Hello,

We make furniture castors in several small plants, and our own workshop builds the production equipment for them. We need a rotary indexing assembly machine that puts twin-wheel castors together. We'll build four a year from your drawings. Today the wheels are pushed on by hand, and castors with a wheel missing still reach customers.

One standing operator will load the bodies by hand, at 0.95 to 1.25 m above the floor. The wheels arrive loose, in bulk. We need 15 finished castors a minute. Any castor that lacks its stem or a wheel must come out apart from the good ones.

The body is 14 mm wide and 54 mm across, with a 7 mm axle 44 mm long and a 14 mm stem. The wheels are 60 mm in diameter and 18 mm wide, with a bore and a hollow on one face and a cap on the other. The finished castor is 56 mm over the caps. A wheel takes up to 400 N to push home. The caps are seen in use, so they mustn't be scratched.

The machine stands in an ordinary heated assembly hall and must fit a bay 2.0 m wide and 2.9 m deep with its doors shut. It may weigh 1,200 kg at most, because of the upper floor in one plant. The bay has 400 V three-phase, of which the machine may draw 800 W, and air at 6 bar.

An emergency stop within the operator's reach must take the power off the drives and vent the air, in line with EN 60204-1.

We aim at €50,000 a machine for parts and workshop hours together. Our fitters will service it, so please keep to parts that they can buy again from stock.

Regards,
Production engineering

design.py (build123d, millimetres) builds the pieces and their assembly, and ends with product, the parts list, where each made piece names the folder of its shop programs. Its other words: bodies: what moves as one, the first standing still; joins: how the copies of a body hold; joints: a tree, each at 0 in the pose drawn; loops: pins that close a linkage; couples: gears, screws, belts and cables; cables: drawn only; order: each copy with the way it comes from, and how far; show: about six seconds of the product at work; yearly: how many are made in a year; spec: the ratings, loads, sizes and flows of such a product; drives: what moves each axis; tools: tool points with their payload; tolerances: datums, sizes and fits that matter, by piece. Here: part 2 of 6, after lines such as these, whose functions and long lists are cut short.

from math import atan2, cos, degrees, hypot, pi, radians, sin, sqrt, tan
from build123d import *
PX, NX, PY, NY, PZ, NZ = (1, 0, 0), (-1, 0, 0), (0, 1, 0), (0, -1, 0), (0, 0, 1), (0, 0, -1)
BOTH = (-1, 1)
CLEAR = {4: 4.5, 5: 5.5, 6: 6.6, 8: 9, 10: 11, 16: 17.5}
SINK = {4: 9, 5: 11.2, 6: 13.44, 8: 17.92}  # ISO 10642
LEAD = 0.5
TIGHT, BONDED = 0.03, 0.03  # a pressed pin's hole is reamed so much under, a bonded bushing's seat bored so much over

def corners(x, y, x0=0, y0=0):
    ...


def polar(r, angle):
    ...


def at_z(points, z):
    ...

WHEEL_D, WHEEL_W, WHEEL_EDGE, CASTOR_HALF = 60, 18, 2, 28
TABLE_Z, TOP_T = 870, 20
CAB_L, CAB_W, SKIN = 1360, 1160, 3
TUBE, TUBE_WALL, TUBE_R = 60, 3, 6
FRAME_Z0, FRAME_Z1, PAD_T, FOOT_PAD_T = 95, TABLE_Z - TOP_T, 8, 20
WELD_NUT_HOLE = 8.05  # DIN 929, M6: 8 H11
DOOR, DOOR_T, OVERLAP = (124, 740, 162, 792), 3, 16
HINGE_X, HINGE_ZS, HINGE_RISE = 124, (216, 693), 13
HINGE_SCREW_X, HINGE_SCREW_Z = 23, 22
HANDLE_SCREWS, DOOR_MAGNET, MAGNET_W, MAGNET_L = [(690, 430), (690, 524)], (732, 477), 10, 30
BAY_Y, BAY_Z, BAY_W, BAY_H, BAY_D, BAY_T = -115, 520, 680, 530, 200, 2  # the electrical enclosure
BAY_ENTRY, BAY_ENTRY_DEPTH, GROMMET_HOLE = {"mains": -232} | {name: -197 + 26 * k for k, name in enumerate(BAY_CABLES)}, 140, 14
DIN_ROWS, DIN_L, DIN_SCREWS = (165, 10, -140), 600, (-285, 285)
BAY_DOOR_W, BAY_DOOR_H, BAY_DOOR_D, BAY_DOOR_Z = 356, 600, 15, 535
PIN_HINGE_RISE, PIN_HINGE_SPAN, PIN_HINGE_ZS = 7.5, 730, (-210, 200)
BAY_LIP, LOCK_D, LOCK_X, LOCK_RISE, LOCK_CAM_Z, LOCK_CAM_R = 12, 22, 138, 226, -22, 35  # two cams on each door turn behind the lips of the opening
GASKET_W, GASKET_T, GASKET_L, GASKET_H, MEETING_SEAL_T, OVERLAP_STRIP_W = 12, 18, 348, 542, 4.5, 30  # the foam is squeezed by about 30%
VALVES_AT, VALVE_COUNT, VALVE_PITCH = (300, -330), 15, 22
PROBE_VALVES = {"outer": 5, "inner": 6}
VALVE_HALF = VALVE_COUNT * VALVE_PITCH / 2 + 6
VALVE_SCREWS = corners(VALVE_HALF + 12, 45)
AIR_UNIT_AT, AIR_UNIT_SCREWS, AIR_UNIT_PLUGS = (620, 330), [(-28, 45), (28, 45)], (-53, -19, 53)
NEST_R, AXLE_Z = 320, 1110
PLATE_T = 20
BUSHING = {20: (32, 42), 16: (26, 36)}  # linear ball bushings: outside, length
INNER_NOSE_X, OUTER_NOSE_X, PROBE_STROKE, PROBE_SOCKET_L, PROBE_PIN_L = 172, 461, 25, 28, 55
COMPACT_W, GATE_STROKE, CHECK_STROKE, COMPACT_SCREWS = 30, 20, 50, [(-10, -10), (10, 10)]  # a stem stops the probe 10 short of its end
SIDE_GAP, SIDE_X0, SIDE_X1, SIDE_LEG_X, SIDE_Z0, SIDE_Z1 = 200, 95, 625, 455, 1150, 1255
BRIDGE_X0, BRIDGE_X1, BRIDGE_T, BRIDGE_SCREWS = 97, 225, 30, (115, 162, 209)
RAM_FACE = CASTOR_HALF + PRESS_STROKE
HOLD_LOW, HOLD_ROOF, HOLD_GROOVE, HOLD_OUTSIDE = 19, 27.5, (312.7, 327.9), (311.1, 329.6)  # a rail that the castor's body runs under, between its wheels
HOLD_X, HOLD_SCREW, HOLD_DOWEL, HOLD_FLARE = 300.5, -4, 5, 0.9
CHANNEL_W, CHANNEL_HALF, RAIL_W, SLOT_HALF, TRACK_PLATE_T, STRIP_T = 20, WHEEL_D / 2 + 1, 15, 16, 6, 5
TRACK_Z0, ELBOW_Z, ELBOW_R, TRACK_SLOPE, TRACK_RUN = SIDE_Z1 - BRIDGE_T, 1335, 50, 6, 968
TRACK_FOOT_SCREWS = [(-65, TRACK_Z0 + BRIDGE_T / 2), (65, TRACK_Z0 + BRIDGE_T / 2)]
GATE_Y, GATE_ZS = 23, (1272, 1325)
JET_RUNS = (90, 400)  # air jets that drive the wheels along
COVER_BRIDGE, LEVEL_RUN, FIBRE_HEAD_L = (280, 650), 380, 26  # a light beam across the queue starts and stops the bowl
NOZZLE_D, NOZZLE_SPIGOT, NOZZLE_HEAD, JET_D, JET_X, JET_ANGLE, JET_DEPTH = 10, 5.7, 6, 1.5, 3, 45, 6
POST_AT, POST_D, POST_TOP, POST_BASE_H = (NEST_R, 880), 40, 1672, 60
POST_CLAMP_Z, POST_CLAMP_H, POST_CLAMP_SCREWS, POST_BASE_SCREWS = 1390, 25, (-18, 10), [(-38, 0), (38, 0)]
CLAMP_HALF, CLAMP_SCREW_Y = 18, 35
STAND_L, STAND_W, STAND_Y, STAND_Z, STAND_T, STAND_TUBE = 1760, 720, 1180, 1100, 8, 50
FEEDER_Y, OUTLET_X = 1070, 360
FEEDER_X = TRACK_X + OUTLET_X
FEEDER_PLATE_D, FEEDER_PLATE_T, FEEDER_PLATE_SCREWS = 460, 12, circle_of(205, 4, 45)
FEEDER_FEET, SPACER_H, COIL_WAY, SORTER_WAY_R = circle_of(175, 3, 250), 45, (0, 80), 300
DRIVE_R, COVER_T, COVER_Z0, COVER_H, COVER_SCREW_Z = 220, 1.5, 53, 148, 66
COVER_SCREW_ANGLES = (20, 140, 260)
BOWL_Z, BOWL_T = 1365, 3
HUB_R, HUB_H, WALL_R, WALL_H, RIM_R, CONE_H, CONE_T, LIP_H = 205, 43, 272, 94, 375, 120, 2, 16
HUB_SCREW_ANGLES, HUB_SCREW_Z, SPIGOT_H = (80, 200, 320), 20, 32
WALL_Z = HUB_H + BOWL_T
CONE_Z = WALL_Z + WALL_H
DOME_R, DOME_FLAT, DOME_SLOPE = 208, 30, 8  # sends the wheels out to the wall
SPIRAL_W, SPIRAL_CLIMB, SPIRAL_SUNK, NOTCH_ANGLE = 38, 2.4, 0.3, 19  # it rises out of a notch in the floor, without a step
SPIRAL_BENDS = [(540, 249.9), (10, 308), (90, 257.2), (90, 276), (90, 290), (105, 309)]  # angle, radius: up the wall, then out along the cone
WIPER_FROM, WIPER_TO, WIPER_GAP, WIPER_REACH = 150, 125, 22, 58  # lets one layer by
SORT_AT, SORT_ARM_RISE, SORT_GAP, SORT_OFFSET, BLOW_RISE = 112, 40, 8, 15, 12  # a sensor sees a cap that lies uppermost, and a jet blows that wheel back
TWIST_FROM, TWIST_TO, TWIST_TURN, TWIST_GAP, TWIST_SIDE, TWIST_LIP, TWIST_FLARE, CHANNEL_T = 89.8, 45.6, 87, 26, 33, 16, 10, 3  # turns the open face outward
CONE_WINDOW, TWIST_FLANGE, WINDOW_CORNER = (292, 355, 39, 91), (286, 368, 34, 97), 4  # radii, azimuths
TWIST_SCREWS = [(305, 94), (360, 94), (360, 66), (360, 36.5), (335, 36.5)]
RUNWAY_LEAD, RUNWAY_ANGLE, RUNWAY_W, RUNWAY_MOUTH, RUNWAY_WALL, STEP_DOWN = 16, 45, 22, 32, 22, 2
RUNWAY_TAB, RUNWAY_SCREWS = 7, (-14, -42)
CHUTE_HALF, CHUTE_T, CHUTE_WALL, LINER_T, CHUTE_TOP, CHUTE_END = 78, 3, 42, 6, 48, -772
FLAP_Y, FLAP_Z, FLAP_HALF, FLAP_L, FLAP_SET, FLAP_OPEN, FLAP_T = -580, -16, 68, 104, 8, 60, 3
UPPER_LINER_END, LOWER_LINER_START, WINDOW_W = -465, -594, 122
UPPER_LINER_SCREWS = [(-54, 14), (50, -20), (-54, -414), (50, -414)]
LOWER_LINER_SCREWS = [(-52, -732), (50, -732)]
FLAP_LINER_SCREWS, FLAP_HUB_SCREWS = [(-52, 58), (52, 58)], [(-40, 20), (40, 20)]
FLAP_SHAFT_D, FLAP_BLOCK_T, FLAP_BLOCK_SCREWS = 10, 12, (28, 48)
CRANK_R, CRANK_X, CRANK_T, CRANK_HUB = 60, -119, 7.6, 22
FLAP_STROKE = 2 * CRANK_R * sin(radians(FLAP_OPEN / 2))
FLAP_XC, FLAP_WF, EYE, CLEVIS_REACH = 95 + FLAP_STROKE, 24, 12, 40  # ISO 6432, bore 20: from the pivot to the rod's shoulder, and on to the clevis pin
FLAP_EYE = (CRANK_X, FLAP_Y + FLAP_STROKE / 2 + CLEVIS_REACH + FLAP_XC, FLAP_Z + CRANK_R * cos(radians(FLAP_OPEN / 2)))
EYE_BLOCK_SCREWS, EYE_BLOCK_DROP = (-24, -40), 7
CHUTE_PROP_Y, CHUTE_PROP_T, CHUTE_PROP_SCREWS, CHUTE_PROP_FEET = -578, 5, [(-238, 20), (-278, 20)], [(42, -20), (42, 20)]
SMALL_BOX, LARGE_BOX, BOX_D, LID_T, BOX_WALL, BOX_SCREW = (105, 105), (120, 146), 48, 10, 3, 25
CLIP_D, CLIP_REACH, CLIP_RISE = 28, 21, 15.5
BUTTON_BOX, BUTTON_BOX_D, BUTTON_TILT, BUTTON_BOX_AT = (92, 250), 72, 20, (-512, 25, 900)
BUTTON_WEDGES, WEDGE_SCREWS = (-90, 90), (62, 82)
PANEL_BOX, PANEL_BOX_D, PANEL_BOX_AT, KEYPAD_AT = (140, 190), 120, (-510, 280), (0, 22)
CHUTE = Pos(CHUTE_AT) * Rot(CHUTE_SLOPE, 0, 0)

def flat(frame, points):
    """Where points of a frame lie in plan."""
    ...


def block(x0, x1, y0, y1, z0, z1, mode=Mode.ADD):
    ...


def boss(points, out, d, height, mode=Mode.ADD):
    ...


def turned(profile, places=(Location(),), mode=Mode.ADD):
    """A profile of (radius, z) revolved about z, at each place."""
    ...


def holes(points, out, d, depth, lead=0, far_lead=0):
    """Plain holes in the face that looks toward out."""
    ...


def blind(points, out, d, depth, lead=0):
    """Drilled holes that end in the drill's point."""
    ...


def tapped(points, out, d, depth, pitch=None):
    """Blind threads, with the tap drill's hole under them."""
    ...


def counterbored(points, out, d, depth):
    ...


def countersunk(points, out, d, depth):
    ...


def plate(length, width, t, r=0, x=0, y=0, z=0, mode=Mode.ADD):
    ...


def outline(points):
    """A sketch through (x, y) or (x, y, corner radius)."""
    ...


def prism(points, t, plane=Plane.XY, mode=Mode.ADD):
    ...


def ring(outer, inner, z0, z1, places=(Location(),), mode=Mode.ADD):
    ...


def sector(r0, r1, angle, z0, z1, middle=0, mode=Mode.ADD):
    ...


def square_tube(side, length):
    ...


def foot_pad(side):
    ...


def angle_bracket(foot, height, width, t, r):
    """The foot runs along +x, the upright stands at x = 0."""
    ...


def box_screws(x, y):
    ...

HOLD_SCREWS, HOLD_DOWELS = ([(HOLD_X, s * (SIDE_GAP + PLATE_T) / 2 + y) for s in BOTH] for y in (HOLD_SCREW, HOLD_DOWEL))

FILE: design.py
def make_hold_down_rail():
    """Its origin lies on the dial's axis, at the axle's height; the castors come in from +y."""
    top, end = SIDE_Z0 - AXLE_Z, 22.5
    with BuildPart() as rail:
        sector(*HOLD_OUTSIDE, 2 * end, HOLD_LOW, top)
        sector(*HOLD_GROOVE, 2 * end, HOLD_LOW, HOLD_ROOF, mode=Mode.SUBTRACT)
        inner, outer = HOLD_GROOVE
        prism([polar(inner + 0.3, end - 2.5), polar(outer - 0.3, end - 2.5), polar(outer + HOLD_FLARE, end + 0.1), polar(inner - HOLD_FLARE, end + 0.1)], HOLD_ROOF, mode=Mode.SUBTRACT)
        counterbored(at_z(HOLD_SCREWS, HOLD_ROOF), NZ, 5, top - HOLD_ROOF)
        holes(at_z(HOLD_DOWELS, top), PZ, 4 - TIGHT, top - HOLD_ROOF)
    return rail.part


# Tracks: x toward the bowls, y up ---------------------------------------------------------------------------------

def track_point(run, off=0):
    """A point run along the slope from the elbow's end, and off above the wheels' centres."""
    a = radians(TRACK_SLOPE)
    return ELBOW_R - (ELBOW_R + off) * sin(a) + run * cos(a), ELBOW_Z - TRACK_Z0 + (ELBOW_R + off) * cos(a) + run * sin(a)


def track_band(low, high, t, run=TRACK_RUN, mode=Mode.ADD):
    def edge(off):
        foot, knee = (-off, 0), (-off, ELBOW_Z - TRACK_Z0)
        return foot, knee, track_point(0, off), track_point(run, off)
    with BuildSketch() as band:
        with BuildLine():
            for off in (low, high):
                foot, knee, crest, end = edge(off)
                if off == TRACK_HALF:
                    Polyline(foot, track_point(-(ELBOW_R + off) * tan(radians(45 - TRACK_SLOPE / 2)), off), end)
                else:
                    Line(foot, knee)
                    RadiusArc(knee, crest, ELBOW_R + off)
                    Line(crest, end)
            Line(edge(low)[0], edge(high)[0])
            Line(edge(low)[3], edge(high)[3])
        make_face()
    extrude(band.sketch, t, dir=PZ, mode=mode)


def track_screws(side):
    off = side * (CHANNEL_HALF + RAIL_W / 2)
    return [(-off, 42), (-off, 95)] + [track_point(run, off) for run in (70, 360, 650, 945)]


TRACK_HALF = CHANNEL_HALF + RAIL_W
JETS = [track_point(run, 20) for run in JET_RUNS]
GATE_HOLES = [(GATE_Y, z - TRACK_Z0) for z in GATE_ZS]
RUNWAY_HOLES = [track_point(TRACK_RUN + y) for y in RUNWAY_SCREWS]
POST_CLAMP_HOLES = [(POST_AT[1] + y, POST_CLAMP_Z - TRACK_Z0) for y in POST_CLAMP_SCREWS]


def make_track_plate():
    with BuildPart() as back:
        track_band(-TRACK_HALF, TRACK_HALF, TRACK_PLATE_T)
        block(-80, 80, 0, BRIDGE_T, 0, TRACK_PLATE_T)
        plate(70, 70, TRACK_PLATE_T, 6, POST_AT[1], POST_CLAMP_Z - TRACK_Z0 + 20)
        holes([(y, z - TRACK_Z0, TRACK_PLATE_T) for y, z in TRACK_FOOT_SCREWS] + at_z(POST_CLAMP_HOLES, TRACK_PLATE_T), PZ, CLEAR[6], TRACK_PLATE_T)
        holes(at_z(track_screws(1) + track_screws(-1) + RUNWAY_HOLES, TRACK_PLATE_T), PZ, 5, TRACK_PLATE_T)
        holes(at_z(JETS, TRACK_PLATE_T), PZ, NOZZLE_D, TRACK_PLATE_T)
        holes(at_z(GATE_HOLES, TRACK_PLATE_T), PZ, 10.5, TRACK_PLATE_T)
        holes([(x + a, y + b, TRACK_PLATE_T) for x, y in GATE_HOLES for a, b in COMPACT_SCREWS], PZ, 4, TRACK_PLATE_T)
    return back.part


def track_rail(side):
    with BuildPart() as rail:
        track_band(side * CHANNEL_HALF, side * TRACK_HALF, CHANNEL_W)
        holes(at_z(track_screws(side), CHANNEL_W), PZ, CLEAR[5], CHANNEL_W)
        holes([(*track_point(LEVEL_RUN, side * TRACK_HALF), CHANNEL_W / 2)], (*polar(side, 90 + TRACK_SLOPE), 0), 4, RAIL_W)
    return rail.part


def make_upper_rail():
    return track_rail(1)


def make_lower_rail():
    return track_rail(-1)


def make_track_cover():
    with BuildPart() as cover:
        track_band(-TRACK_HALF, TRACK_HALF, STRIP_T)
        track_band(-SLOT_HALF, SLOT_HALF, STRIP_T, COVER_BRIDGE[0], Mode.SUBTRACT)
        prism([track_point(run, s * SLOT_HALF) for run, s in ((COVER_BRIDGE[1], -1), (TRACK_RUN + 1, -1), (TRACK_RUN + 1, 1), (COVER_BRIDGE[1], 1))], STRIP_T, mode=Mode.SUBTRACT)
        holes(at_z(track_screws(1) + track_screws(-1), STRIP_T), PZ, CLEAR[5], STRIP_T)
    return cover.part


JET_MOUTH, JET_WAY = Vector(JET_X, 0, -NOZZLE_SPIGOT), Vector(sin(radians(JET_ANGLE)), 0, -cos(radians(JET_ANGLE)))


def make_jet_nozzle(drilled=True):
    """Its origin lies in the shoulder; it blows toward +x."""
    r, head = NOZZLE_D / 2 + 0.02, NOZZLE_D / 2 + 1
    with BuildPart() as nozzle:
        turned([(0, -NOZZLE_SPIGOT), (r - LEAD, -NOZZLE_SPIGOT), (r, LEAD - NOZZLE_SPIGOT), (r, 0), (head, 0), (head, NOZZLE_HEAD - LEAD), (head - LEAD, NOZZLE_HEAD), (0, NOZZLE_HEAD)])
        tapped([(0, 0, NOZZLE_HEAD)], PZ, 5, 5.5)
        if drilled:
            blind([JET_MOUTH + JET_WAY], JET_WAY, JET_D, JET_DEPTH + 1)
    return nozzle.part


def make_track_post():
    with BuildPart() as post:
        boss([(0, 0, 0)], PZ, POST_D, POST_TOP - STAND_Z)
    return post.part


def split_clamp(height):
    """The post's bore, slit along +y, with the screw that draws it shut."""
    holes([(0, 0, height)], PZ, POST_D + 0.05, height, LEAD)
    block(-2, 2, 0, 44, 0, height, Mode.SUBTRACT)
    holes([(CLAMP_HALF, CLAMP_SCREW_Y, height / 2)], PX, CLEAR[6], CLAMP_HALF)
    holes([(-CLAMP_HALF, CLAMP_SCREW_Y, height / 2)], NX, 6, CLAMP_HALF)


def clamp_outline(half, height):
    prism([(-half, -28), (half, -28), (half, 20), (CLAMP_HALF, 20, 8.5), (CLAMP_HALF, 44), (-CLAMP_HALF, 44), (-CLAMP_HALF, 20, 8.5), (-half, 20)], height)


def make_post_base():
    with BuildPart() as base:
        clamp_outline(50, POST_BASE_H)
        split_clamp(POST_BASE_H)
        counterbored(at_z(POST_BASE_SCREWS, POST_BASE_H), PZ, 8, POST_BASE_H)
    return base.part


def make_post_clamp():
    with BuildPart() as bar:
        clamp_outline(RAM_FACE, POST_CLAMP_H)
        split_clamp(POST_CLAMP_H)
        for s in BOTH:
            tapped([(s * RAM_FACE, y, POST_CLAMP_H / 2) for y in POST_CLAMP_SCREWS], (s, 0, 0), 6, 13)
    return bar.part


# Feeders ----------------------------------------------------------------------------------------------------------

STAND_X, STAND_SPAN = (STAND_L - STAND_TUBE) / 2, (STAND_W - STAND_TUBE) / 2
STAND = Pos(NEST_R, STAND_Y)
FEEDERS = {"left": Pos(NEST_R - FEEDER_X, FEEDER_Y), "right": Pos(NEST_R + FEEDER_X, FEEDER_Y)}
HANDS = {"left": 1, "right": -1}
SORTER_WAYS = {side: flat(at, [polar(SORTER_WAY_R, 90 + HANDS[side] * (SORT_AT - 90))])[0] for side, at in FEEDERS.items()}


def make_stand_leg():
    return square_tube(STAND_TUBE, STAND_Z - STAND_T - FRAME_Z0)


def make_stand_long_rail():
    return square_tube(STAND_TUBE, STAND_L - 2 * STAND_TUBE)


def make_stand_short_rail():
    return square_tube(STAND_TUBE, STAND_W - 2 * STAND_TUBE)


def make_stand_pad():
    return foot_pad(STAND_TUBE)


def make_stand_top():
    with BuildPart() as top:
        plate(STAND_L, STAND_W, STAND_T, TUBE_R)
        holes(at_z([p for f in FEEDERS.values() for p in flat(STAND.inverse() * f, FEEDER_PLATE_SCREWS)], STAND_T), PZ, CLEAR[10], STAND_T)  # wide, to set each bowl to its runway
        holes(at_z(flat(STAND.inverse() * Pos(POST_AT), POST_BASE_SCREWS), STAND_T), PZ, 8, STAND_T)
        ways = [flat(f, [COIL_WAY])[0] for f in FEEDERS.values()] + list(SORTER_WAYS.values())
        holes(at_z(flat(STAND.inverse(), ways), STAND_T), PZ, 20, STAND_T)  # for cables and tubes
    return top.part


def make_feeder_plate():
    with BuildPart() as disc:
        boss([(0, 0, 0)], PZ, FEEDER_PLATE_D, FEEDER_PLATE_T)
        holes([(*COIL_WAY, FEEDER_PLATE_T)], PZ, 16, FEEDER_PLATE_T)
        holes(at_z(FEEDER_PLATE_SCREWS, FEEDER_PLATE_T), PZ, 8, FEEDER_PLATE_T)
        countersunk(at_z(FEEDER_FEET, 0), NZ, 8, FEEDER_PLATE_T)
    return disc.part


def make_feeder_spacer():
    with BuildPart() as spacer:
        turned([(0, 0), (11, 0), (12, 1), (12, SPACER_H - 1), (11, SPACER_H), (0, SPACER_H)])
        tapped([(0, 0, 0)], NZ, 8, 15)
        tapped([(0, 0, SPACER_H)], PZ, 8, 15)
        holes([(0, 12, SPACER_H / 2)], PY, 5.5, 24)  # for a tommy bar
    return spacer.part


def rolled(r, t, height, gap):
    """A strip rolled to the inside radius r; its seam lies on -x."""
    sector(r, r + t, 360 - degrees(gap / r), 0, height)


def make_drive_cover():
    with BuildPart() as cover:
        rolled(DRIVE_R, COVER_T, COVER_H, 1)
        for a in COVER_SCREW_ANGLES:
            holes([(*polar(DRIVE_R + COVER_T + 1, a + 90), COVER_SCREW_Z - COVER_Z0)], (*polar(1, a + 90), 0), CLEAR[5], 4)
    return cover.part


def make_bowl_hub():
    with BuildPart() as hub:
        rolled(HUB_R - BOWL_T, BOWL_T, HUB_H, 0.5)
        for a in HUB_SCREW_ANGLES:
            holes([(*polar(HUB_R + 1, a + 90), HUB_SCREW_Z)], (*polar(1, a + 90), 0), CLEAR[8], BOWL_T + 2)
    return hub.part


def make_bowl_step():
    with BuildPart() as step:
        ring(2 * WALL_R, 2 * (HUB_R - BOWL_T), 0, BOWL_T)
        sector(WALL_R - BOWL_T - SPIRAL_W - 1, WALL_R - BOWL_T, NOTCH_ANGLE + 0.2, 0, BOWL_T, mode=Mode.SUBTRACT)
    return step.part


DOME_H = (DOME_R - DOME_FLAT) * tan(radians(DOME_SLOPE))
DOME_INSIDE = [(0, CONE_T), (DOME_FLAT, CONE_T, 20), (DOME_R, CONE_T + DOME_H)]


def make_bowl_dome():
    """It lies as it is spun, hollow side up."""
    out, down = polar(CONE_T, DOME_SLOPE - 90)
    with BuildPart() as dome:
        revolve(Plane.XZ * outline(DOME_INSIDE + [(DOME_R + out, CONE_T + DOME_H + down), (DOME_FLAT + CONE_T * tan(radians(DOME_SLOPE / 2)), 0, 20 + CONE_T), (0, 0)]), Axis.Z)
    return dome.part


def make_bowl_wall():
    with BuildPart() as wall:
        rolled(WALL_R - BOWL_T, BOWL_T, WALL_H, 0.5)
    return wall.part


CONE_ANGLE = degrees(atan2(CONE_H, RIM_R - WALL_R))
CONE_OUTSIDE = [(WALL_R - BOWL_T, 0), (WALL_R, 0, 3 * CONE_T), (RIM_R, CONE_H, 3 * CONE_T), (RIM_R, CONE_H + LIP_H)]
CONE_INSIDE = [(WALL_R - BOWL_T, CONE_T), (WALL_R - CONE_T * tan(radians(CONE_ANGLE / 2)), CONE_T, 2 * CONE_T),
               (RIM_R - CONE_T, CONE_H + CONE_T * tan(radians(45 - CONE_ANGLE / 2)), 2 * CONE_T), (RIM_R - CONE_T, CONE_H + LIP_H)]


def cone_r(z):
    """The cone's inside radius at a height in the bowl."""
    return CONE_INSIDE[1][0] + (z - CONE_Z - CONE_T) / tan(radians(CONE_ANGLE))


def on_cone(r, azimuth, hand=1):
    """A frame in the cone's inside face; z points out through the sheet, x down the slope."""
    z = CONE_Z + CONE_T + (r - CONE_INSIDE[1][0]) * tan(radians(CONE_ANGLE))
    return Rot(0, 0, 90 + hand * (azimuth - 90)) * Pos(r, 0, z) * Rot(0, 180 - CONE_ANGLE, 0)


def spiral_bends():
    """The axis, radius and rise of each bend, and where the last one ends."""
    at, bends = Pos(SPIRAL_BENDS[0][1], 0), []
    for angle, r in SPIRAL_BENDS:
        bends.append((at * Pos(-r, 0), angle, r, radians(angle) * r * tan(radians(SPIRAL_CLIMB))))
        at = bends[-1][0] * Rot(0, 0, -angle) * Pos(r, 0, bends[-1][3])
    return bends, at.position


SPIRAL, SPIRAL_END = spiral_bends()
SPIRAL_Z, SPIRAL_TURN = WALL_Z - SPIRAL_SUNK - BOWL_T / 2, 90 - degrees(atan2(SPIRAL_END.Y, SPIRAL_END.X))  # it ends at the back, on +y


def spiral_top(azimuth):
    """The height of its face on the last quarter turn."""
    return SPIRAL_Z + BOWL_T / 2 + SPIRAL_END.Z - radians(azimuth - 90) * hypot(SPIRAL_END.X, SPIRAL_END.Y) * tan(radians(SPIRAL_CLIMB))


def wheel_r(azimuth):
    return cone_r(spiral_top(azimuth) + WHEEL_EDGE) - WHEEL_D / 2


BLOW_R, SORT_R, SORT_ARM_Z = cone_r(spiral_top(SORT_AT) + BLOW_RISE), wheel_r(SORT_AT) - SORT_OFFSET, spiral_top(SORT_AT) + SORT_ARM_RISE
WIPER_Z = spiral_top(WIPER_TO) + WIPER_GAP


def handed(part, hand):
    with BuildPart() as piece:
        add(part if hand > 0 else mirror(part, Plane.YZ, mode=Mode.PRIVATE))
    return piece.part


def bowl_cone(hand):
    r0, r1, first, last = CONE_WINDOW
    with BuildPart() as cone:
        revolve(Plane.XZ * outline(CONE_OUTSIDE + CONE_INSIDE[::-1]), Axis.Z)
        with BuildPart(mode=Mode.SUBTRACT) as window:
            sector(r0, r1, last - first, 0, CONE_H, 90 + hand * ((first + last) / 2 - 90))
            fillet(window.edges().filter_by(Axis.Z), WINDOW_CORNER)
        for r, azimuth, d in [(*screw, CLEAR[5]) for screw in TWIST_SCREWS] + [(BLOW_R, SORT_AT, NOZZLE_D + 0.1)]:
            with Locations(Pos(0, 0, -CONE_Z) * on_cone(r, azimuth, hand)):
                Cylinder(d / 2, 4 * CONE_T, mode=Mode.SUBTRACT)
    return cone.part


def make_left_bowl_cone():
    return bowl_cone(1)


def make_right_bowl_cone():
    return bowl_cone(-1)


def make_left_spiral():
    with BuildPart() as spiral:
        for axis, angle, r, rise in SPIRAL:
            path = axis * Edge.make_helix(rise * 360 / angle, rise, r, lefthand=True)
            with BuildSketch(Plane(path @ 0, x_dir=path @ 0 - axis.position, z_dir=path % 0)):
                Rectangle(SPIRAL_W, BOWL_T)
            sweep(path=path, is_frenet=True)
    return spiral.part


def make_right_spiral():
    return handed(make_left_spiral(), -1)


def make_wiper():
    """Its origin lies on the bowl's axis; its edge runs in from the cone on +x."""
    r, angle = cone_r(WIPER_Z) - 0.1, WIPER_FROM - WIPER_TO
    with BuildPart() as wiper:
        boss([(0, 0, 0)], PZ, 2 * r, BOWL_T)
        prism([(r, 0), (*polar(r - WIPER_REACH, -angle), 5), polar(2 * r, -angle - 6)], BOWL_T, mode=Mode.INTERSECT)
    return wiper.part


def make_sort_arm():
    """Its origin lies on the sensor's axis."""
    r = cone_r(SORT_ARM_Z) - 0.1
    with BuildPart() as arm:
        prism([(-10, -10, 6), (r - SORT_R + 1, -18), (r - SORT_R + 1, 18), (-10, 10, 6)], BOWL_T)
        boss([(-SORT_R, 0, 0)], PZ, 2 * r, BOWL_T, Mode.INTERSECT)
        holes([(0, 0, BOWL_T)], PZ, 8.5, BOWL_T)
    return arm.part


def section_at(at, points):
    """A chute's section; at lies on the wheels' path, with x across it and z along it."""
    return Face(Wire.make_polygon([(at * Pos(p)).position for p in points]))


def channel(half, floor, top, flare=0):
    far, low = half + flare, -floor - CHANNEL_T
    return (-half, top), (-half, -floor), (far, -floor), (far, top), (far + CHANNEL_T, top), (far + CHANNEL_T, low), (-half - CHANNEL_T, low), (-half - CHANNEL_T, top)


def runway_at(angle):
    """From the track's upper end back toward the left bowl; y points up, square to the track's slope."""
    return Pos(-OUTLET_X, RUNWAY_LEAD) * Rot(0, 0, angle) * Pos(OUTLET_X, 0) * Rot(90, 0, 0)


TRACK_END = Pos(0, *track_point(TRACK_RUN)) * Pos(0, 0, TRACK_Z0) * Rot(TRACK_SLOPE, 0, 0)
RUNWAY_IN_BOWL = Pos(OUTLET_X, -FEEDER_Y, -BOWL_Z) * TRACK_END
RUNWAY_FLOOR, RUNWAY_SEAT = CHANNEL_HALF - 0.5, -CHANNEL_W / 2 - TRACK_PLATE_T
SHARES = [k / 15 for k in range(16)]


def make_left_runway():
    """It stands still on the track's end, takes the wheels in a funnel, and falls all the way."""
    half, back = RUNWAY_W / 2, RUNWAY_SEAT - RUNWAY_TAB
    with BuildPart() as runway:
        loft([section_at(runway_at(share * RUNWAY_ANGLE), channel(half + (RUNWAY_MOUTH / 2 - half) * share ** 6, RUNWAY_FLOOR, RUNWAY_WALL)) for share in SHARES])
        loft([section_at(Pos(0, y) * runway_at(0), channel(width / 2, RUNWAY_FLOOR, RUNWAY_WALL)) for y, width in ((0, RUNWAY_W), (0.5 - RUNWAY_LEAD, CHANNEL_W - 0.2))])
        prism([(RUNWAY_SEAT, -54), (RUNWAY_SEAT, 1), (-half - 2, 1), (-half - 2, RUNWAY_LEAD), (-half - 4.5, 60), (back, 20, 20), (back, -54)], 36, Plane.XY.offset(-18))
        holes([(back, y, 0) for y in RUNWAY_SCREWS], NX, CLEAR[5], RUNWAY_TAB)
    return runway.part


def make_right_runway():
    return handed(make_left_runway(), -1)


def twist_at(share):
    """From the spiral's end, where a wheel lies flat, to the runway's mouth, where it stands on edge."""
    centre = (RUNWAY_IN_BOWL * Pos(0, RUNWAY_LEAD)).position.Y
    high = spiral_top(90) - STEP_DOWN + TWIST_GAP / 2
    low = (RUNWAY_IN_BOWL * runway_at(RUNWAY_ANGLE) * Pos(0, TWIST_SIDE - RUNWAY_FLOOR + STEP_DOWN)).position.Z
    return (Pos(0, centre, high + share * (low - high)) * Rot(0, 0, TWIST_FROM + share * (TWIST_TO - TWIST_FROM)) * Pos(OUTLET_X, 0)
            * Rot(90, 0, 0) * Rot(0, 0, 90 - share * TWIST_TURN))


def make_left_twist():
    """Its origin is the bowl's; the flange shuts the cone's window from outside. The roof flares at the mouth, where a wheel tips off the spiral."""
    def flare(share):
        return TWIST_FLARE * (1 - share) ** 3

    r0, r1, first, last = TWIST_FLANGE
    half, room = TWIST_GAP / 2, TWIST_SIDE + 1
    flange = [(on_cone(r, first) * Pos(0, 0, CONE_T + out)).position for r, out in ((r0, 0), (r1, 0), (r1, CHANNEL_T), (r0, CHANNEL_T))]
    with BuildPart() as twist:
        revolve(Face(Wire.make_polygon(flange)), Axis.Z, last - first)
        loft([section_at(twist_at(share), [(-half - 1, -room), (half + 1 + flare(share), -room), (half + 1 + flare(share), room), (-half - 1, room)])
              for share in (-1 / 15, *SHARES, 16 / 15)], mode=Mode.SUBTRACT)
        loft([section_at(twist_at(share), channel(half, TWIST_SIDE, TWIST_LIP, flare(share))) for share in SHARES])
        with Locations(*[on_cone(*screw) for screw in TWIST_SCREWS]):
            Cylinder(CLEAR[5] / 2, 4 * (CONE_T + CHANNEL_T), mode=Mode.SUBTRACT)
    return twist.part


def make_right_twist():
    return handed(make_left_twist(), -1)


# Chute ------------------------------------------------------------------------------------------------------------

FLAP_BLOCK_HOLES = [(FLAP_Y + 8, FLAP_Z + z) for z in FLAP_BLOCK_SCREWS]
EYE_BLOCK_HOLES = [(FLAP_EYE[1] + y, FLAP_EYE[2] - EYE_BLOCK_DROP) for y in EYE_BLOCK_SCREWS]


def make_trough():
    out, low = CHUTE_HALF + CHUTE_T, -LINER_T - CHUTE_T
    with BuildPart() as trough:
        prism([(-out, CHUTE_WALL), (-out, low, 2 * CHUTE_T), (out, low, 2 * CHUTE_T), (out, CHUTE_WALL), (CHUTE_HALF, CHUTE_WALL), (CHUTE_HALF, -LINER_T, CHUTE_T),
               (-CHUTE_HALF, -LINER_T, CHUTE_T), (-CHUTE_HALF, CHUTE_WALL)], CHUTE_TOP - CHUTE_END, Plane.XZ.offset(-CHUTE_TOP))
        prism([(2, CHUTE_TOP), (CHUTE_HALF - 12, 0), (out, 0), (out, CHUTE_TOP)], 60, Plane.XY.offset(low), Mode.SUBTRACT)  # clears the dial
        prism([(CHUTE_END, 14), (CHUTE_END + 90, CHUTE_WALL), (CHUTE_END, CHUTE_WALL)], 2 * out, Plane.YZ.offset(-out), Mode.SUBTRACT)
        plate(WINDOW_W, 120, CHUTE_T, 3, y=FLAP_Y + 46, z=low, mode=Mode.SUBTRACT)
        holes(at_z(UPPER_LINER_SCREWS + LOWER_LINER_SCREWS, -LINER_T), PZ, CLEAR[5], CHUTE_T)
        for s in BOTH:
            wall = FLAP_BLOCK_HOLES + CHUTE_PROP_SCREWS + (EYE_BLOCK_HOLES if s < 0 else [])
            holes([(s * out, y, z) for y, z in wall], (s, 0, 0), CLEAR[5], CHUTE_T)
    return trough.part

LINER_HALF = CHUTE_HALF - CHUTE_T


def make_upper_liner():
    with BuildPart() as liner:
        strip = [(FLAP_HALF + 1, UPPER_LINER_END, 4.5), (FLAP_HALF + 1, LOWER_LINER_START + 2), (LINER_HALF, LOWER_LINER_START + 2)]  # one runs down each side of the flap
        prism([(-x, *rest) for x, *rest in strip[::-1]] + strip + [(LINER_HALF, 0), (CHUTE_HALF - 12, 0, 10), (2, CHUTE_TOP), (-LINER_HALF, CHUTE_TOP)], LINER_T)
        countersunk(at_z(UPPER_LINER_SCREWS, LINER_T), PZ, 5, LINER_T)
    return liner.part


def make_lower_liner():
    with BuildPart() as liner:
        block(-LINER_HALF, LINER_HALF, CHUTE_END, LOWER_LINER_START, 0, LINER_T)
        countersunk(at_z(LOWER_LINER_SCREWS, LINER_T), PZ, 5, LINER_T)
    return liner.part


def make_flap_liner():
    with BuildPart() as liner:
        block(-FLAP_HALF, FLAP_HALF, FLAP_SET + 4, FLAP_SET + FLAP_L, 0, 4)
        countersunk(at_z(FLAP_LINER_SCREWS, 4), PZ, 5, 4)
    return liner.part


def make_flap():
    with BuildPart() as flap:
        block(-FLAP_HALF, FLAP_HALF, FLAP_SET, FLAP_SET + FLAP_L, 0, FLAP_T)
        holes(at_z(FLAP_LINER_SCREWS, FLAP_T), PZ, CLEAR[5], FLAP_T)
        countersunk(at_z(FLAP_HUB_SCREWS, FLAP_T), PZ, 4, FLAP_T)
    return flap.part


def make_flap_hub():
    """Its origin lies on the shaft."""
    half, r = 55, -LINER_T - FLAP_Z
    with BuildPart() as hub:
        block(-half, half, -r, 3 * r, -r, r)
        holes([(half, 0, 0)], PX, FLAP_SHAFT_D + 0.05, 2 * half, LEAD, LEAD)
        tapped(at_z(FLAP_HUB_SCREWS, r), PZ, 4, 11)
        holes([(0, 0, r)], PZ, 3 - TIGHT, 2 * r)
    return hub.part


FLAP_BLOCK_X = CHUTE_HALF + CHUTE_T
CRANK_PIN_X = CRANK_X + 14
FLAP_SHAFT_END = FLAP_BLOCK_X + FLAP_BLOCK_T + 11


def make_flap_shaft():
    with BuildPart() as shaft:
        boss([(CRANK_X - CRANK_T / 2, 0, 0)], PX, FLAP_SHAFT_D, FLAP_SHAFT_END - CRANK_X + CRANK_T / 2)
        holes([(x, 0, FLAP_SHAFT_D / 2) for x in (0, CRANK_PIN_X)], PZ, 3 - TIGHT, FLAP_SHAFT_D)
    return shaft.part


def make_flap_block():
    """Its origin lies on the shaft."""
    with BuildPart() as bearing:
        plate(36, 74, FLAP_BLOCK_T, 2, y=21)
        holes([(0, 0, FLAP_BLOCK_T)], PZ, 14, FLAP_BLOCK_T, LEAD, LEAD)
        holes([(8, z, FLAP_BLOCK_T) for z in FLAP_BLOCK_SCREWS], PZ, 5, FLAP_BLOCK_T)
    return bearing.part


CRANK_LEAD = 90 - FLAP_OPEN / 2  # from the flap's face to the crank
CRANK_L = -FLAP_BLOCK_X - FLAP_BLOCK_T - 0.3 - (CRANK_X - CRANK_T / 2)


def make_crank():
    with BuildPart() as crank:
        with BuildSketch():
            with Locations(polar(CRANK_R / 2, CRANK_LEAD)):
                SlotCenterToCenter(CRANK_R, 16, rotation=CRANK_LEAD)
        extrude(amount=CRANK_T)
        boss([(0, 0, 0)], PZ, CRANK_HUB, CRANK_L)
        fillet([e for e in crank.edges().filter_by(Axis.Z) if abs(e.length - CRANK_T) < 0.1 and hypot(e.center().X, e.center().Y) < CRANK_HUB and e.center().Y > 0.1], 5.5)
        holes([(0, 0, CRANK_L)], PZ, FLAP_SHAFT_D + 0.05, CRANK_L, LEAD, LEAD)
        holes([(*polar(CRANK_R, CRANK_LEAD), CRANK_T)], PZ, 8.05, CRANK_T, LEAD)
        holes([(0, -CRANK_HUB / 2, CRANK_PIN_X - CRANK_X + CRANK_T / 2)], NY, 3 - TIGHT, CRANK_HUB)
    return crank.part


EYE_BLOCK_H = -FLAP_BLOCK_X - CRANK_X - 8.2


def make_eye_block():
    """Its origin lies on the cylinder's pivot, in the chute's wall."""
    with BuildPart() as mount:
        block(-12, 48, -14 - EYE_BLOCK_DROP, 14 - EYE_BLOCK_DROP, 0, 14)
        block(-12, 10, -14 - EYE_BLOCK_DROP, 14 - EYE_BLOCK_DROP, 0, EYE_BLOCK_H)
        tapped([(0, 0, EYE_BLOCK_H)], PZ, 6, 13)
        holes([(-y, -EYE_BLOCK_DROP, 14) for y in EYE_BLOCK_SCREWS], PZ, 5, 14)
    return mount.part


CHUTE_PROP_HOLES = [(CHUTE * Pos(0, y, z)).position - Vector(0, CHUTE_PROP_Y, TABLE_Z) for y, z in CHUTE_PROP_SCREWS]


def make_chute_prop():
    with BuildPart() as prop:
        angle_bracket(58, 114, 76, CHUTE_PROP_T, CHUTE_PROP_T)
        prism([(-38, 80), (35, 114), (-38, 114)], CHUTE_PROP_T, Plane.YZ, Mode.SUBTRACT)
        holes(at_z(CHUTE_PROP_FEET, CHUTE_PROP_T), PZ, CLEAR[8], CHUTE_PROP_T)
        holes([(CHUTE_PROP_T, p.Y, p.Z) for p in CHUTE_PROP_HOLES], PX, 5, CHUTE_PROP_T)
    return prop.part


def make_button_wedge():
    """The button box leans on its slope, toward the operator."""
    rise, slope = BUTTON_BOX_AT[2] - TABLE_Z, tan(radians(BUTTON_TILT))
    with BuildPart() as wedge:
        prism([(-40, 0), (92, 0), (92, 10), (52, 10, 3), (44, rise + 44 * slope), (-40, rise - 40 * slope)], PLATE_T)
        holes([(x, 10, PLATE_T / 2) for x in WEDGE_SCREWS], PY, CLEAR[6], 10)
        tapped([(0, rise, PLATE_T / 2)], (*polar(1, 90 + BUTTON_TILT), 0), 4, 9)
    return wedge.part


# Bought parts: fasteners ------------------------------------------------------------------------------------------

HEADS = {4: (7, 3), 5: (8.5, 4), 6: (10, 5), 8: (13, 6), 10: (16, 8)}  # head, key
BUTTON_HEADS = {5: (9.5, 2.75, 3), 6: (10.5, 3.3, 4)}
NUTS = {4: (7, 2), 6: (10, 3), 8: (13, 4), 10: (16, 5), 12: (18, 6), 16: (24, 8)}
WASHERS = {8: (8.4, 16, 1.6), 10: (10.5, 20, 2)}


def hexagon(flats, z0, z1, plane=Plane.XY, mode=Mode.ADD):
    with BuildSketch(plane.offset(z0)) as sketch:
        RegularPolygon(flats / 2, 6, major_radius=False)
    extrude(sketch.sketch, z1 - z0, mode=mode)


def shank(d, length):
    return [(0, -length), (d / 2 - 0.5, -length), (d / 2, 0.5 - length)]


def make_cap_screw(d, length):
    head, key = HEADS[d]
    with BuildPart() as screw:
        turned(shank(d, length) + [(d / 2, 0), (head / 2, 0), (head / 2, 0.9 * d), (head / 2 - 0.1 * d, d), (0, d)])
        hexagon(key, 0.45 * d, d, mode=Mode.SUBTRACT)
    return screw.part


def make_sunk_screw(d, length):
    cone = (SINK[d] - d) / 2
    with BuildPart() as screw:
        turned(shank(d, length) + [(d / 2, -cone), (SINK[d] / 2, 0), (0, 0)])
        hexagon(0.62 * d, -0.44 * d, 0, mode=Mode.SUBTRACT)
    return screw.part


def make_button_screw(d, length):
    head, high, key = BUTTON_HEADS[d]
    with BuildPart() as screw:
        turned(shank(d, length) + [(d / 2, 0), (head / 2, 0), (head / 2, 0.15 * high), (0.45 * head, 0.4 * high), (0.35 * head, 0.75 * high), (0.24 * head, high), (0, high)])
        hexagon(key, 0.4 * high, high, mode=Mode.SUBTRACT)
    return screw.part


def make_hex_bolt(d, length):
    with BuildPart() as bolt:
        turned(shank(d, length) + [(d / 2, 0), (0, 0)])
        hexagon(NUTS[d][0], 0, 5.3)
    return bolt.part


def make_set_screw(d, length):
    with BuildPart() as screw:
        turned(shank(d, length) + [(d / 2, 0), (0, 0)])
        hexagon(d / 2, -2.3, 0, mode=Mode.SUBTRACT)
    return screw.part


def make_thin_nut(d):
    flats, high = NUTS[d]
    with BuildPart() as nut:
        hexagon(flats, 0, high)
        holes([(0, 0, high)], PZ, d, high)
    return nut.part


FULL_NUTS = {5: (8, 4.7, 6.2), 6: (10, 5.2, 7), 8: (13, 6.8, 9.2)}  # flats, height, height with the nylon ring


def make_nut(d, ringed=False):
    flats, high, top = FULL_NUTS[d]
    with BuildPart() as nut:
        hexagon(flats, 0, high)
        if ringed:
            turned([(0, high), (0.47 * flats, high), (0.4 * flats, top), (0, top)])
        holes([(0, 0, top)], PZ, d, top)
    return nut.part


def make_nyloc_nut(d):
    return make_nut(d, ringed=True)


def make_weld_stud():
    with BuildPart() as stud:
        turned([(0, 0), (7, 0), (7, 1), (3, 1), (3, 11.5), (2.5, 12), (0, 12)])
    return stud.part


def make_door_magnet():
    with BuildPart() as magnet:
        plate(MAGNET_W, MAGNET_L, SKIN, 0.3)
    return magnet.part


def make_sleeve(inner, outer, length):
    """Washers, bushes, spacers and magnets."""
    with BuildPart() as sleeve:
        ring(outer, inner, 0, length)
    return sleeve.part


def make_dowel(d, length):
    with BuildPart() as dowel:
        turned([(0, 0), (0.4 * d, 0), (d / 2, d / 10), (d / 2, length - d / 10), (0.4 * d, length), (0, length)])
    return dowel.part


def make_diamond_pin(d, length, seat):
    """Above its seat it bears along y only."""
    with BuildPart() as pin:
        add(make_dowel(d, length))
        ring(d + 2, d - 0.03, seat, length, mode=Mode.SUBTRACT)
        for s in BOTH:
            prism([(0, 0.625 * d), (0.375 * d * s, 0), (0, -0.625 * d), (d * s, -d), (d * s, d)], length - seat, Plane.XY.offset(seat), Mode.SUBTRACT)
    return pin.part


def make_gland(d):
    flats, high = {12: (15, 22), 16: (19, 25), 20: (24, 28), 25: (30, 32)}[d]
    cap = 0.56 * flats
    with BuildPart() as gland:
        turned([(0.3 * d, -8), (d / 2, -8), (d / 2, 5.5), (cap, 5.5), (cap, high - 6), (0.7 * cap, high), (0.3 * d, high)])
        hexagon(flats, 0, 3.5)
        holes([(0, 0, high)], PZ, 0.6 * d, high + 8)
    return gland.part


def make_lock_nut(d):
    with BuildPart() as nut:
        hexagon(d + 6, 0, 4.5)
        holes([(0, 0, 4.5)], PZ, d, 4.5)
    return nut.part


def make_weld_nut():
    with BuildPart() as nut:
        hexagon(11, 0, 5)
        ring(WELD_NUT_HOLE - 0.1, 6, -0.75, 0)
        holes([(0, 0, 5)], PZ, 6, 5)
    return nut.part


def make_earth_lug():
    with BuildPart() as lug:
        ring(12, 6.4, 0, 1)
        block(-3, 3, 5, 18, 0, 1)
        boss([(0, 15, 1)], PZ, 6, 10)
    return lug.part


def make_cable_tie(bundle):
    with BuildPart() as tie:
        ring(bundle + 2, bundle, -2, 2)
        block(bundle / 2 + 0.5, bundle / 2 + 5, -3, 3, -3, 3)
    return tie.part


def make_levelling_foot():
    with BuildPart() as foot:
        turned([(0, 0), (40, 0), (40, 8), (14, 20), (8, 20), (8, 130), (0, 130)])
        hexagon(22, 20, 32)
    return foot.part


def make_ball_bushing(d):
    outer, length = BUSHING[d]
    with BuildPart() as bush:
        ring(outer, d + 0.04, 0, length)
        for z in (5, length - 6.5):
            ring(outer, outer - 1.6, z, z + 1.5, mode=Mode.SUBTRACT)
    return bush.part


def make_grease_nipple():
    with BuildPart() as nipple:
        turned([(0, -6), (3, -6), (3, 4), (2.2, 7), (3.2, 9), (3.2, 11), (1.5, 13), (0, 13)])
        hexagon(9, 0, 4)
    return nipple.part


def make_shoulder_screw():
    with BuildPart() as screw:
        turned(shank(6, 11) + [(3, 0), (3.98, 0), (3.98, 16.4), (6.5, 16.4), (6.5, 21.9), (0, 21.9)])
        hexagon(4, 18.5, 21.9, mode=Mode.SUBTRACT)
    return screw.part


def make_shaft_collar():
    with BuildPart() as collar:
        ring(20, FLAP_SHAFT_D + 0.04, 0, 10)
        holes([(0, 10, 5)], PY, 5, 7)
    return collar.part


# Bought parts: cabinet and controls -------------------------------------------------------------------------------

def hinge_leaf(side, base, spans):
    for y0, y1 in spans:
        boss([(0, y0, HINGE_RISE)], PY, 18, y1 - y0)
        block(0, side * 12, y0, y1, base + 2, base + 9)
    plate(26, 76, 9, 4, side * HINGE_SCREW_X, z=base)
    countersunk([(side * HINGE_SCREW_X, s * HINGE_SCREW_Z, base + 9) for s in BOTH], PZ, 6, 9)


def make_hinge_frame_leaf():
    with BuildPart() as half:
        hinge_leaf(-1, 0, [(-38, -20), (20, 38)])
        boss([(0, -20, HINGE_RISE)], PY, 8, 40)
    return half.part


def make_hinge_door_leaf():
    with BuildPart() as half:
        hinge_leaf(1, DOOR_T, [(-19.9, 19.9)])
        holes([(0, 20, HINGE_RISE)], PY, 8.1, 40)
    return half.part


def make_door_handle():
    span = (HANDLE_SCREWS[1][1] - HANDLE_SCREWS[0][1]) / 2
    with BuildPart() as handle:
        prism([(-span - 9, 0), (9 - span, 0), (9 - span, 26, 8), (span - 9, 26, 8), (span - 9, 0), (span + 9, 0), (span + 9, 36, 16), (-span - 9, 36, 16)], 20, Plane.YZ.offset(-10))
        holes([(0, s * span, 0) for s in BOTH], NZ, 6, 12)
    return handle.part


def make_hinge_pin():
    with BuildPart() as half:
        boss([(0, -40, 0)], PY, 12, 40)
        block(-3, 3, -40, 0, -PIN_HINGE_RISE, 0)
        boss([(0, 0, 0)], PY, 7, 12)
    return half.part


def make_hinge_socket():
    with BuildPart() as half:
        boss([(0, 0, 0)], PY, 12, 40)
        block(0, PIN_HINGE_RISE, 0, 40, -3, 3)
        holes([(0, 0, 0)], NY, 7.1, 14)
    return half.part


def make_lock_body():
    """A quarter-turn lock; z = 0 is the door's outer face."""
    with BuildPart() as body:
        turned([(6, -18), (LOCK_D / 2, -18), (LOCK_D / 2, 0), (14, 0), (13, 4), (6, 4)])
    return body.part


def make_lock_insert():
    with BuildPart() as insert:
        turned([(0, -19), (8, -19), (8, -18.1), (5.95, -18.1), (5.95, -2), (2.5, -2), (2.5, 3), (0, 3)])
        block(-4.5, 4.5, -1, 1, -2, 3)
        plate(8, 8, 3, z=LOCK_CAM_Z)
        holes([(0, 0, LOCK_CAM_Z)], NZ, 5, 8)
    return insert.part


def make_lock_cam():
    with BuildPart() as cam:
        plate(LOCK_CAM_R + 9, 18, 3, 5, x=(LOCK_CAM_R - 9) / 2, z=LOCK_CAM_Z)
        plate(8.1, 8.1, 3, z=LOCK_CAM_Z, mode=Mode.SUBTRACT)
    return cam.part


def make_grommet(bore):
    r = GROMMET_HOLE / 2
    with BuildPart() as grommet:
        turned([(bore / 2, -1.5), (r, -1.5), (r + 0.5, 0), (r, 0), (r, BAY_T), (r + 2, BAY_T), (r + 2, BAY_T + 2), (bore / 2, BAY_T + 2)])
    return grommet.part


def make_door_gasket():
    """It is open toward +x, where the doors meet."""
    with BuildPart() as gasket:
        plate(GASKET_L, GASKET_H, GASKET_T)
        plate(GASKET_L, GASKET_H - 2 * GASKET_W, GASKET_T, x=GASKET_W, mode=Mode.SUBTRACT)
    return gasket.part


def make_meeting_seal():
    with BuildPart() as seal:
        block(0, MEETING_SEAL_T, 2 * BAY_T - BAY_DOOR_H / 2, BAY_DOOR_H / 2 - 2 * BAY_T, 2 * BAY_T, BAY_DOOR_D)
    return seal.part


def make_din_rail():
    """EN 60715, 35 x 7.5."""
    half = [(12.5, 1), (12.5, 7.5), (17.5, 7.5), (17.5, 6.5), (13.5, 6.5), (13.5, 0)]
    with BuildPart() as rail:
        prism(half + [(-y, z) for y, z in half[::-1]], DIN_L, Plane.YZ.offset(-DIN_L / 2))
        holes([(x, 0, 1) for x in DIN_SCREWS], PZ, CLEAR[5], 1)
    return rail.part


MODULES = {  # row, place along it, width, height, depth, ways
    "Isolator": (0, -235, 54, 85, 75, 3), "Motor breaker": (0, -175, 45, 97, 90, 3), "Line breaker": (0, -122, 36, 85, 72, 2),
    "Contactor": (0, -65, 45, 78, 88, 6), "Feeder controller": (0, 165, 70, 110, 105, 5),
    "PLC": (1, -90, 280, 100, 75, 28), "Safety relay": (1, 120, 45, 100, 112, 6), "Power supply": (1, 200, 65, 125, 115, 5), "Terminal row": (2, 0, 480, 52, 46, 60)}


def make_module(name):
    width, height, depth, ways = MODULES[name][2:]
    shoulder = 0.65 * depth
    with BuildPart() as module:
        block(-width / 2, width / 2, -height / 2, height / 2, 5, shoulder)
        block(-width / 2, width / 2, 14 - height / 2, height / 2 - 14, shoulder, depth)
        prism([(-17, 5), (17, 5), (17, 6.5), (17.5, 6.5), (17.5, 7.5), (-17.5, 7.5), (-17.5, 6.5), (-17, 6.5)], width, Plane.YZ.offset(-width / 2), Mode.SUBTRACT)
        holes([((k + 0.5) * width / ways - width / 2, s * (height / 2 - 7), shoulder) for k in range(ways) for s in BOTH], PZ, 4.5, 6)
    return module.part


def valve_port(k, side):
    return (k - (VALVE_COUNT - 1) / 2) * VALVE_PITCH, -42 + 7 * side, 36


def make_valve_terminal():
    with BuildPart() as terminal:
        plate(2 * VALVE_HALF + 44, 110, 10, 4)
        block(-VALVE_HALF, VALVE_HALF, -55, 55, 10, 36)
        for k in range(VALVE_COUNT):
            x = valve_port(k, 0)[0]
            block(x - 9, x + 9, -25, 55, 36, 72)
            if k in PROBE_VALVES.values():
                block(x - 9, x + 9, -25, 55, 72, 94)
                boss([(x, 55, 47)], PY, 16, 30)  # the regulator's knob
        holes([valve_port(k, s) for k in range(VALVE_COUNT) for s in BOTH], PZ, 6, 12)
        for s in BOTH:
            holes([(s * VALVE_HALF, 0, 23)], (s, 0, 0), 10, 14)
        holes(at_z(VALVE_SCREWS, 10), PZ, CLEAR[6], 10)
    return terminal.part


def make_air_unit():
    with BuildPart() as unit:
        plate(76, 50, 10, 4, y=35)
        block(-30, 30, 17, 25, 10, 160)
        block(-75, 75, -25, 25, 130, 180)
        boss([(0, -4, 40), (0, -4, 150)], PZ, 40, 90)
        boss([(0, -25, 155)], NY, 42, 22)
        for x in AIR_UNIT_PLUGS:
            block(x - 17, x + 17, -16, 16, 180, 222)  # the dump valve's two solenoids, and the pressure switch
        holes([(75, 0, 155)], PX, 10, 14)
        holes([(-75, 0, 155)], NX, 10, 14)
        holes(at_z(AIR_UNIT_SCREWS, 10), PZ, CLEAR[6], 10)
    return unit.part


def lid_screws(size):
    every = corners(size[0] / 2 - 8, size[1] / 2 - 8)
    return every[1:3] if size == SMALL_BOX else every


def side_entries(size):
    return [(-size[0] / 2, y, z) for y in (-17, 17) for z in (14, 34)]


def end_entry(size, side):
    return 30 - size[0] / 2, side * size[1] / 2, 34 if (size, side) == (LARGE_BOX, 1) else 24


FIBRE_ENTRY, AMPLIFIERS = (*end_entry(LARGE_BOX, 1)[:2], 13), {"inner": 35, "outer": 46}


def box_body(size, depth, screws):
    plate(*size, depth, 6)
    plate(size[0] - 2 * BOX_WALL, size[1] - 2 * BOX_WALL, depth, 3, z=BOX_WALL, mode=Mode.SUBTRACT)
    boss(at_z(corners(size[0] / 2 - 8, size[1] / 2 - 8), 0), PZ, 13, depth)
    holes(at_z(lid_screws(size), depth), PZ, 4, 14)
    holes(at_z(screws, BOX_WALL), PZ, CLEAR[4], BOX_WALL)


def make_junction_box(size):
    with BuildPart() as box:
        box_body(size, BOX_D, box_screws(0, 0))
        holes(side_entries(size), NX, 12, BOX_WALL)
        for s in BOTH:
            holes([end_entry(size, s)], (0, s, 0), 16, BOX_WALL)
        if size == LARGE_BOX:
            holes([FIBRE_ENTRY], PY, 12, BOX_WALL)
    return box.part


def make_fibre_amplifier():
    with BuildPart() as amplifier:
        block(-5, 5, -33, 33, 0, 32)
        holes([(0, 33, z) for z in (10, 18)], PY, 2.4, 10)
    return amplifier.part


def make_fibre_head():
    with BuildPart() as head:
        turned([(0, 0), (2, 0), (2, FIBRE_HEAD_L - 4), (1.5, FIBRE_HEAD_L - 4), (1.5, FIBRE_HEAD_L), (0, FIBRE_HEAD_L)])
    return head.part


def make_terminal_strip():
    with BuildPart() as strip:
        block(-11, 11, -33, 33, 0, 38)
        holes([(x, y, 38) for x in (-6, 6) for y in range(-27, 28, 9)], PZ, 4, 5)
    return strip.part


def make_blanking_plug():
    with BuildPart() as plug:
        turned([(0, -6), (8, -6), (8, 0), (10, 0), (10, 3), (0, 3)])
    return plug.part


BUTTONS = {"stop": (0, -85), "emergency": (0, -15), "start": (0, 60)}
LAMPS = {"red": (-32, -66), "green": (24, -66)}


def make_lid(size, openings=()):
    with BuildPart() as lid:
        plate(*size, LID_T, 6)
        fillet(lid.edges().group_by(Axis.Z)[-1], 2)
        plate(size[0] - 32, size[1] - 32, LID_T - BOX_WALL, 3, mode=Mode.SUBTRACT)
        counterbored(at_z(lid_screws(size), LID_T), PZ, 4, LID_T)
        if openings:
            holes(at_z(openings, LID_T), PZ, 22, LID_T)
    return lid.part


BUTTON_BOX_SCREWS = [(0, y) for y in BUTTON_WEDGES]
BUTTON_ENTRY, PANEL_ENTRY = (BUTTON_BOX[0] / 2, 40, 36), (PANEL_BOX[0] / 2, -50, 40)
SELECTOR_AT = (0, -BUTTON_BOX[1] / 2, 34)


def make_button_box():
    with BuildPart() as box:
        box_body(BUTTON_BOX, BUTTON_BOX_D, BUTTON_BOX_SCREWS)
        holes([BUTTON_ENTRY], PX, 16, BOX_WALL)
        holes([SELECTOR_AT], NY, 22, BOX_WALL)
        block(-15, 15, -BUTTON_BOX[1] / 2 - 1, -BUTTON_BOX[1] / 2, 51, 67)
    return box.part


def make_panel_box():
    with BuildPart() as box:
        box_body(PANEL_BOX, PANEL_BOX_D, box_screws(0, 0))
        holes([PANEL_ENTRY], PX, 16, BOX_WALL)
    return box.part


def make_keypad():
    with BuildPart() as keypad:
        plate(110, 110, 2, 4)
        with BuildSketch(Plane.XY.offset(2)):
            with GridLocations(24, 22, 4, 4):
                RectangleRounded(16, 14, 2)
        extrude(amount=1.5)
    return keypad.part


def make_push_button():
    with BuildPart() as button:
        turned([(0, -36), (11, -36), (11, 0), (15, 0), (15, 8), (12, 9), (12, 13), (10, 14), (0, 14)])
    return button.part


def make_emergency_stop():
    with BuildPart() as button:
        turned([(0, -36), (11, -36), (11, 1), (15, 1), (15, 14), (9, 16), (9, 24), (20, 28), (20, 34), (14, 39), (0, 41)])
    return button.part


def make_tube_clip():
    with BuildPart() as clip:
        boss([(-CLIP_REACH, -6, CLIP_RISE)], PY, 2 * CLIP_RISE, 12)
        block(-CLIP_REACH, 7, -6, 6, 0, 2)
        holes([(-CLIP_REACH, 6, CLIP_RISE)], PY, CLIP_D, 12)
        holes([(0, 0, 2)], PZ, CLEAR[5], 2)
    return clip.part


PLUGS = {"Mains plug": (62, 130), "Air plug": (20, 50)}  # across, long


def make_plug(name):
    r, length = PLUGS[name][0] / 2, PLUGS[name][1]
    with BuildPart() as plug:
        turned([(0, 0), (0.6 * r, 0), (0.7 * r, 0.15 * length), (r, 0.3 * length), (r, 0.7 * length), (0.75 * r, 0.7 * length), (0.75 * r, length), (0, length)])
        holes([(0, 0, length)], PZ, r, 0.25 * length)
    return plug.part


def make_barrel_sensor(d, length=52):
    with BuildPart() as sensor:
        turned([(0, 0), (d / 2, 0), (d / 2, length - 10), (d / 2 - 1, length - 10), (d / 2 - 1, length), (0, length)])
    return sensor.part


# Bought parts: cylinders; the rod points along +z, the ports lie on +x ----------------------------------------------

PROFILE = {  # ISO 15552: side, length less stroke, cap, screw square, spigot, shoulder, thread length, rod, thread
    32: (47, 94, 26, 32.5, 30, 26, 22, 12, 10), 40: (54, 105, 30, 38, 35, 30, 24, 16, 12)}
G8, TIE_SEAT = 9.73, 4  # G1/8


def make_barrel(bore, stroke):
    side, base, cap, square = PROFILE[bore][:4]
    with BuildPart() as barrel:
        with BuildSketch(Plane.XY.offset(-cap)):
            RectangleRounded(side - 1, side - 1, 5)
            with PolarLocations(side / 2 - 0.5, 4):
                with Locations((0, -8), (0, 8)):
                    Rectangle(7, 5, mode=Mode.SUBTRACT)
            Circle(bore / 2, mode=Mode.SUBTRACT)
            with Locations(*corners(square / 2, square / 2)):
                Circle(3.1, mode=Mode.SUBTRACT)
        extrude(amount=2 * cap - base - stroke)
    return barrel.part


def end_cap(bore, bolt):
    side, _, cap, square = PROFILE[bore][:4]
    plate(side, side, cap, 5, z=-cap)
    holes(at_z(corners(square / 2, square / 2), 0), PZ, bolt, cap)
    holes([(side / 2, 0, -cap / 2)], PX, G8, 8)


def make_front_cap(bore):
    with BuildPart() as cap:
        end_cap(bore, 6)
        boss([(0, 0, 0)], PZ, PROFILE[bore][4], 16)
        holes([(0, 0, 16)], PZ, PROFILE[bore][7] + 0.1, 50)
    return cap.part


def make_rear_cap(bore):
    square = PROFILE[bore][3]
    with BuildPart() as cap:
        end_cap(bore, 6.2)
        boss([(0, 0, 0)], PZ, PROFILE[bore][4] - 4, 5)
        holes(at_z(corners(square / 2, square / 2), 0), PZ, 11, TIE_SEAT)
    return cap.part


def tie_length(bore, stroke):
    return PROFILE[bore][1] + stroke - PROFILE[bore][2] - TIE_SEAT + 8


def make_tie_bolt(bore, stroke):
    return make_cap_screw(6, tie_length(bore, stroke))


def make_cap_insert(bore):
    side, square = PROFILE[bore][0], PROFILE[bore][3]
    with BuildPart() as insert:
        with BuildSketch():
            RectangleRounded(side - 1, side - 1, 5)
            with Locations(*corners(square / 2 + 3, square / 2 + 3)):
                Circle(11, mode=Mode.SUBTRACT)
            Circle(PROFILE[bore][4] / 2 - 2, mode=Mode.SUBTRACT)
        extrude(amount=3)
    return insert.part


def piston(bore, rear, front, rod, shoulder, d, tip):
    """Drawn retracted."""
    r = bore / 2 - 0.05
    turned([(0, rear), (r, rear), (r, front), (rod / 2, front), (rod / 2, shoulder), (d / 2, shoulder + 0.01), (d / 2, tip - 0.5), (d / 2 - 0.5, tip), (0, tip)])


def make_piston_rod(bore, stroke):
    _, base, cap, _, _, shoulder, threaded, rod, d = PROFILE[bore]
    with BuildPart() as part:
        piston(bore, cap - base - stroke, -cap - stroke, rod, shoulder, d, shoulder + threaded)
    return part.part


def make_magnetic_switch():
    with BuildPart() as switch:
        block(0, 4.5, -2.5, 2.5, -15, 15)
    return switch.part


# The flap's is to ISO 6432; the probes' hang by that standard's M16 x 1.5 nose, and both are given its M6 rod end
SLIM = {  # bore, stroke, outside, length, cap, nose, nose length, rod, shoulder, thread, thread length, port
    "flap": (20, FLAP_STROKE, 27, FLAP_XC - FLAP_WF - EYE, 26, 22, 20, 8, FLAP_WF, 8, 20, G8), "outer": (16, PROBE_STROKE, 21, 90, 20, 16, 22, 6, 26, 6, 14, 5),
    "inner": (20, PROBE_STROKE, 36, 120, 22, 16, 22, 8, 26, 6, 14, 5)}


def slim_ports(kind):
    _, _, outside, length, cap = SLIM[kind][:5]
    return [(outside / 2, 0, -cap / 2), (outside / 2, 0, cap / 2 - length)]
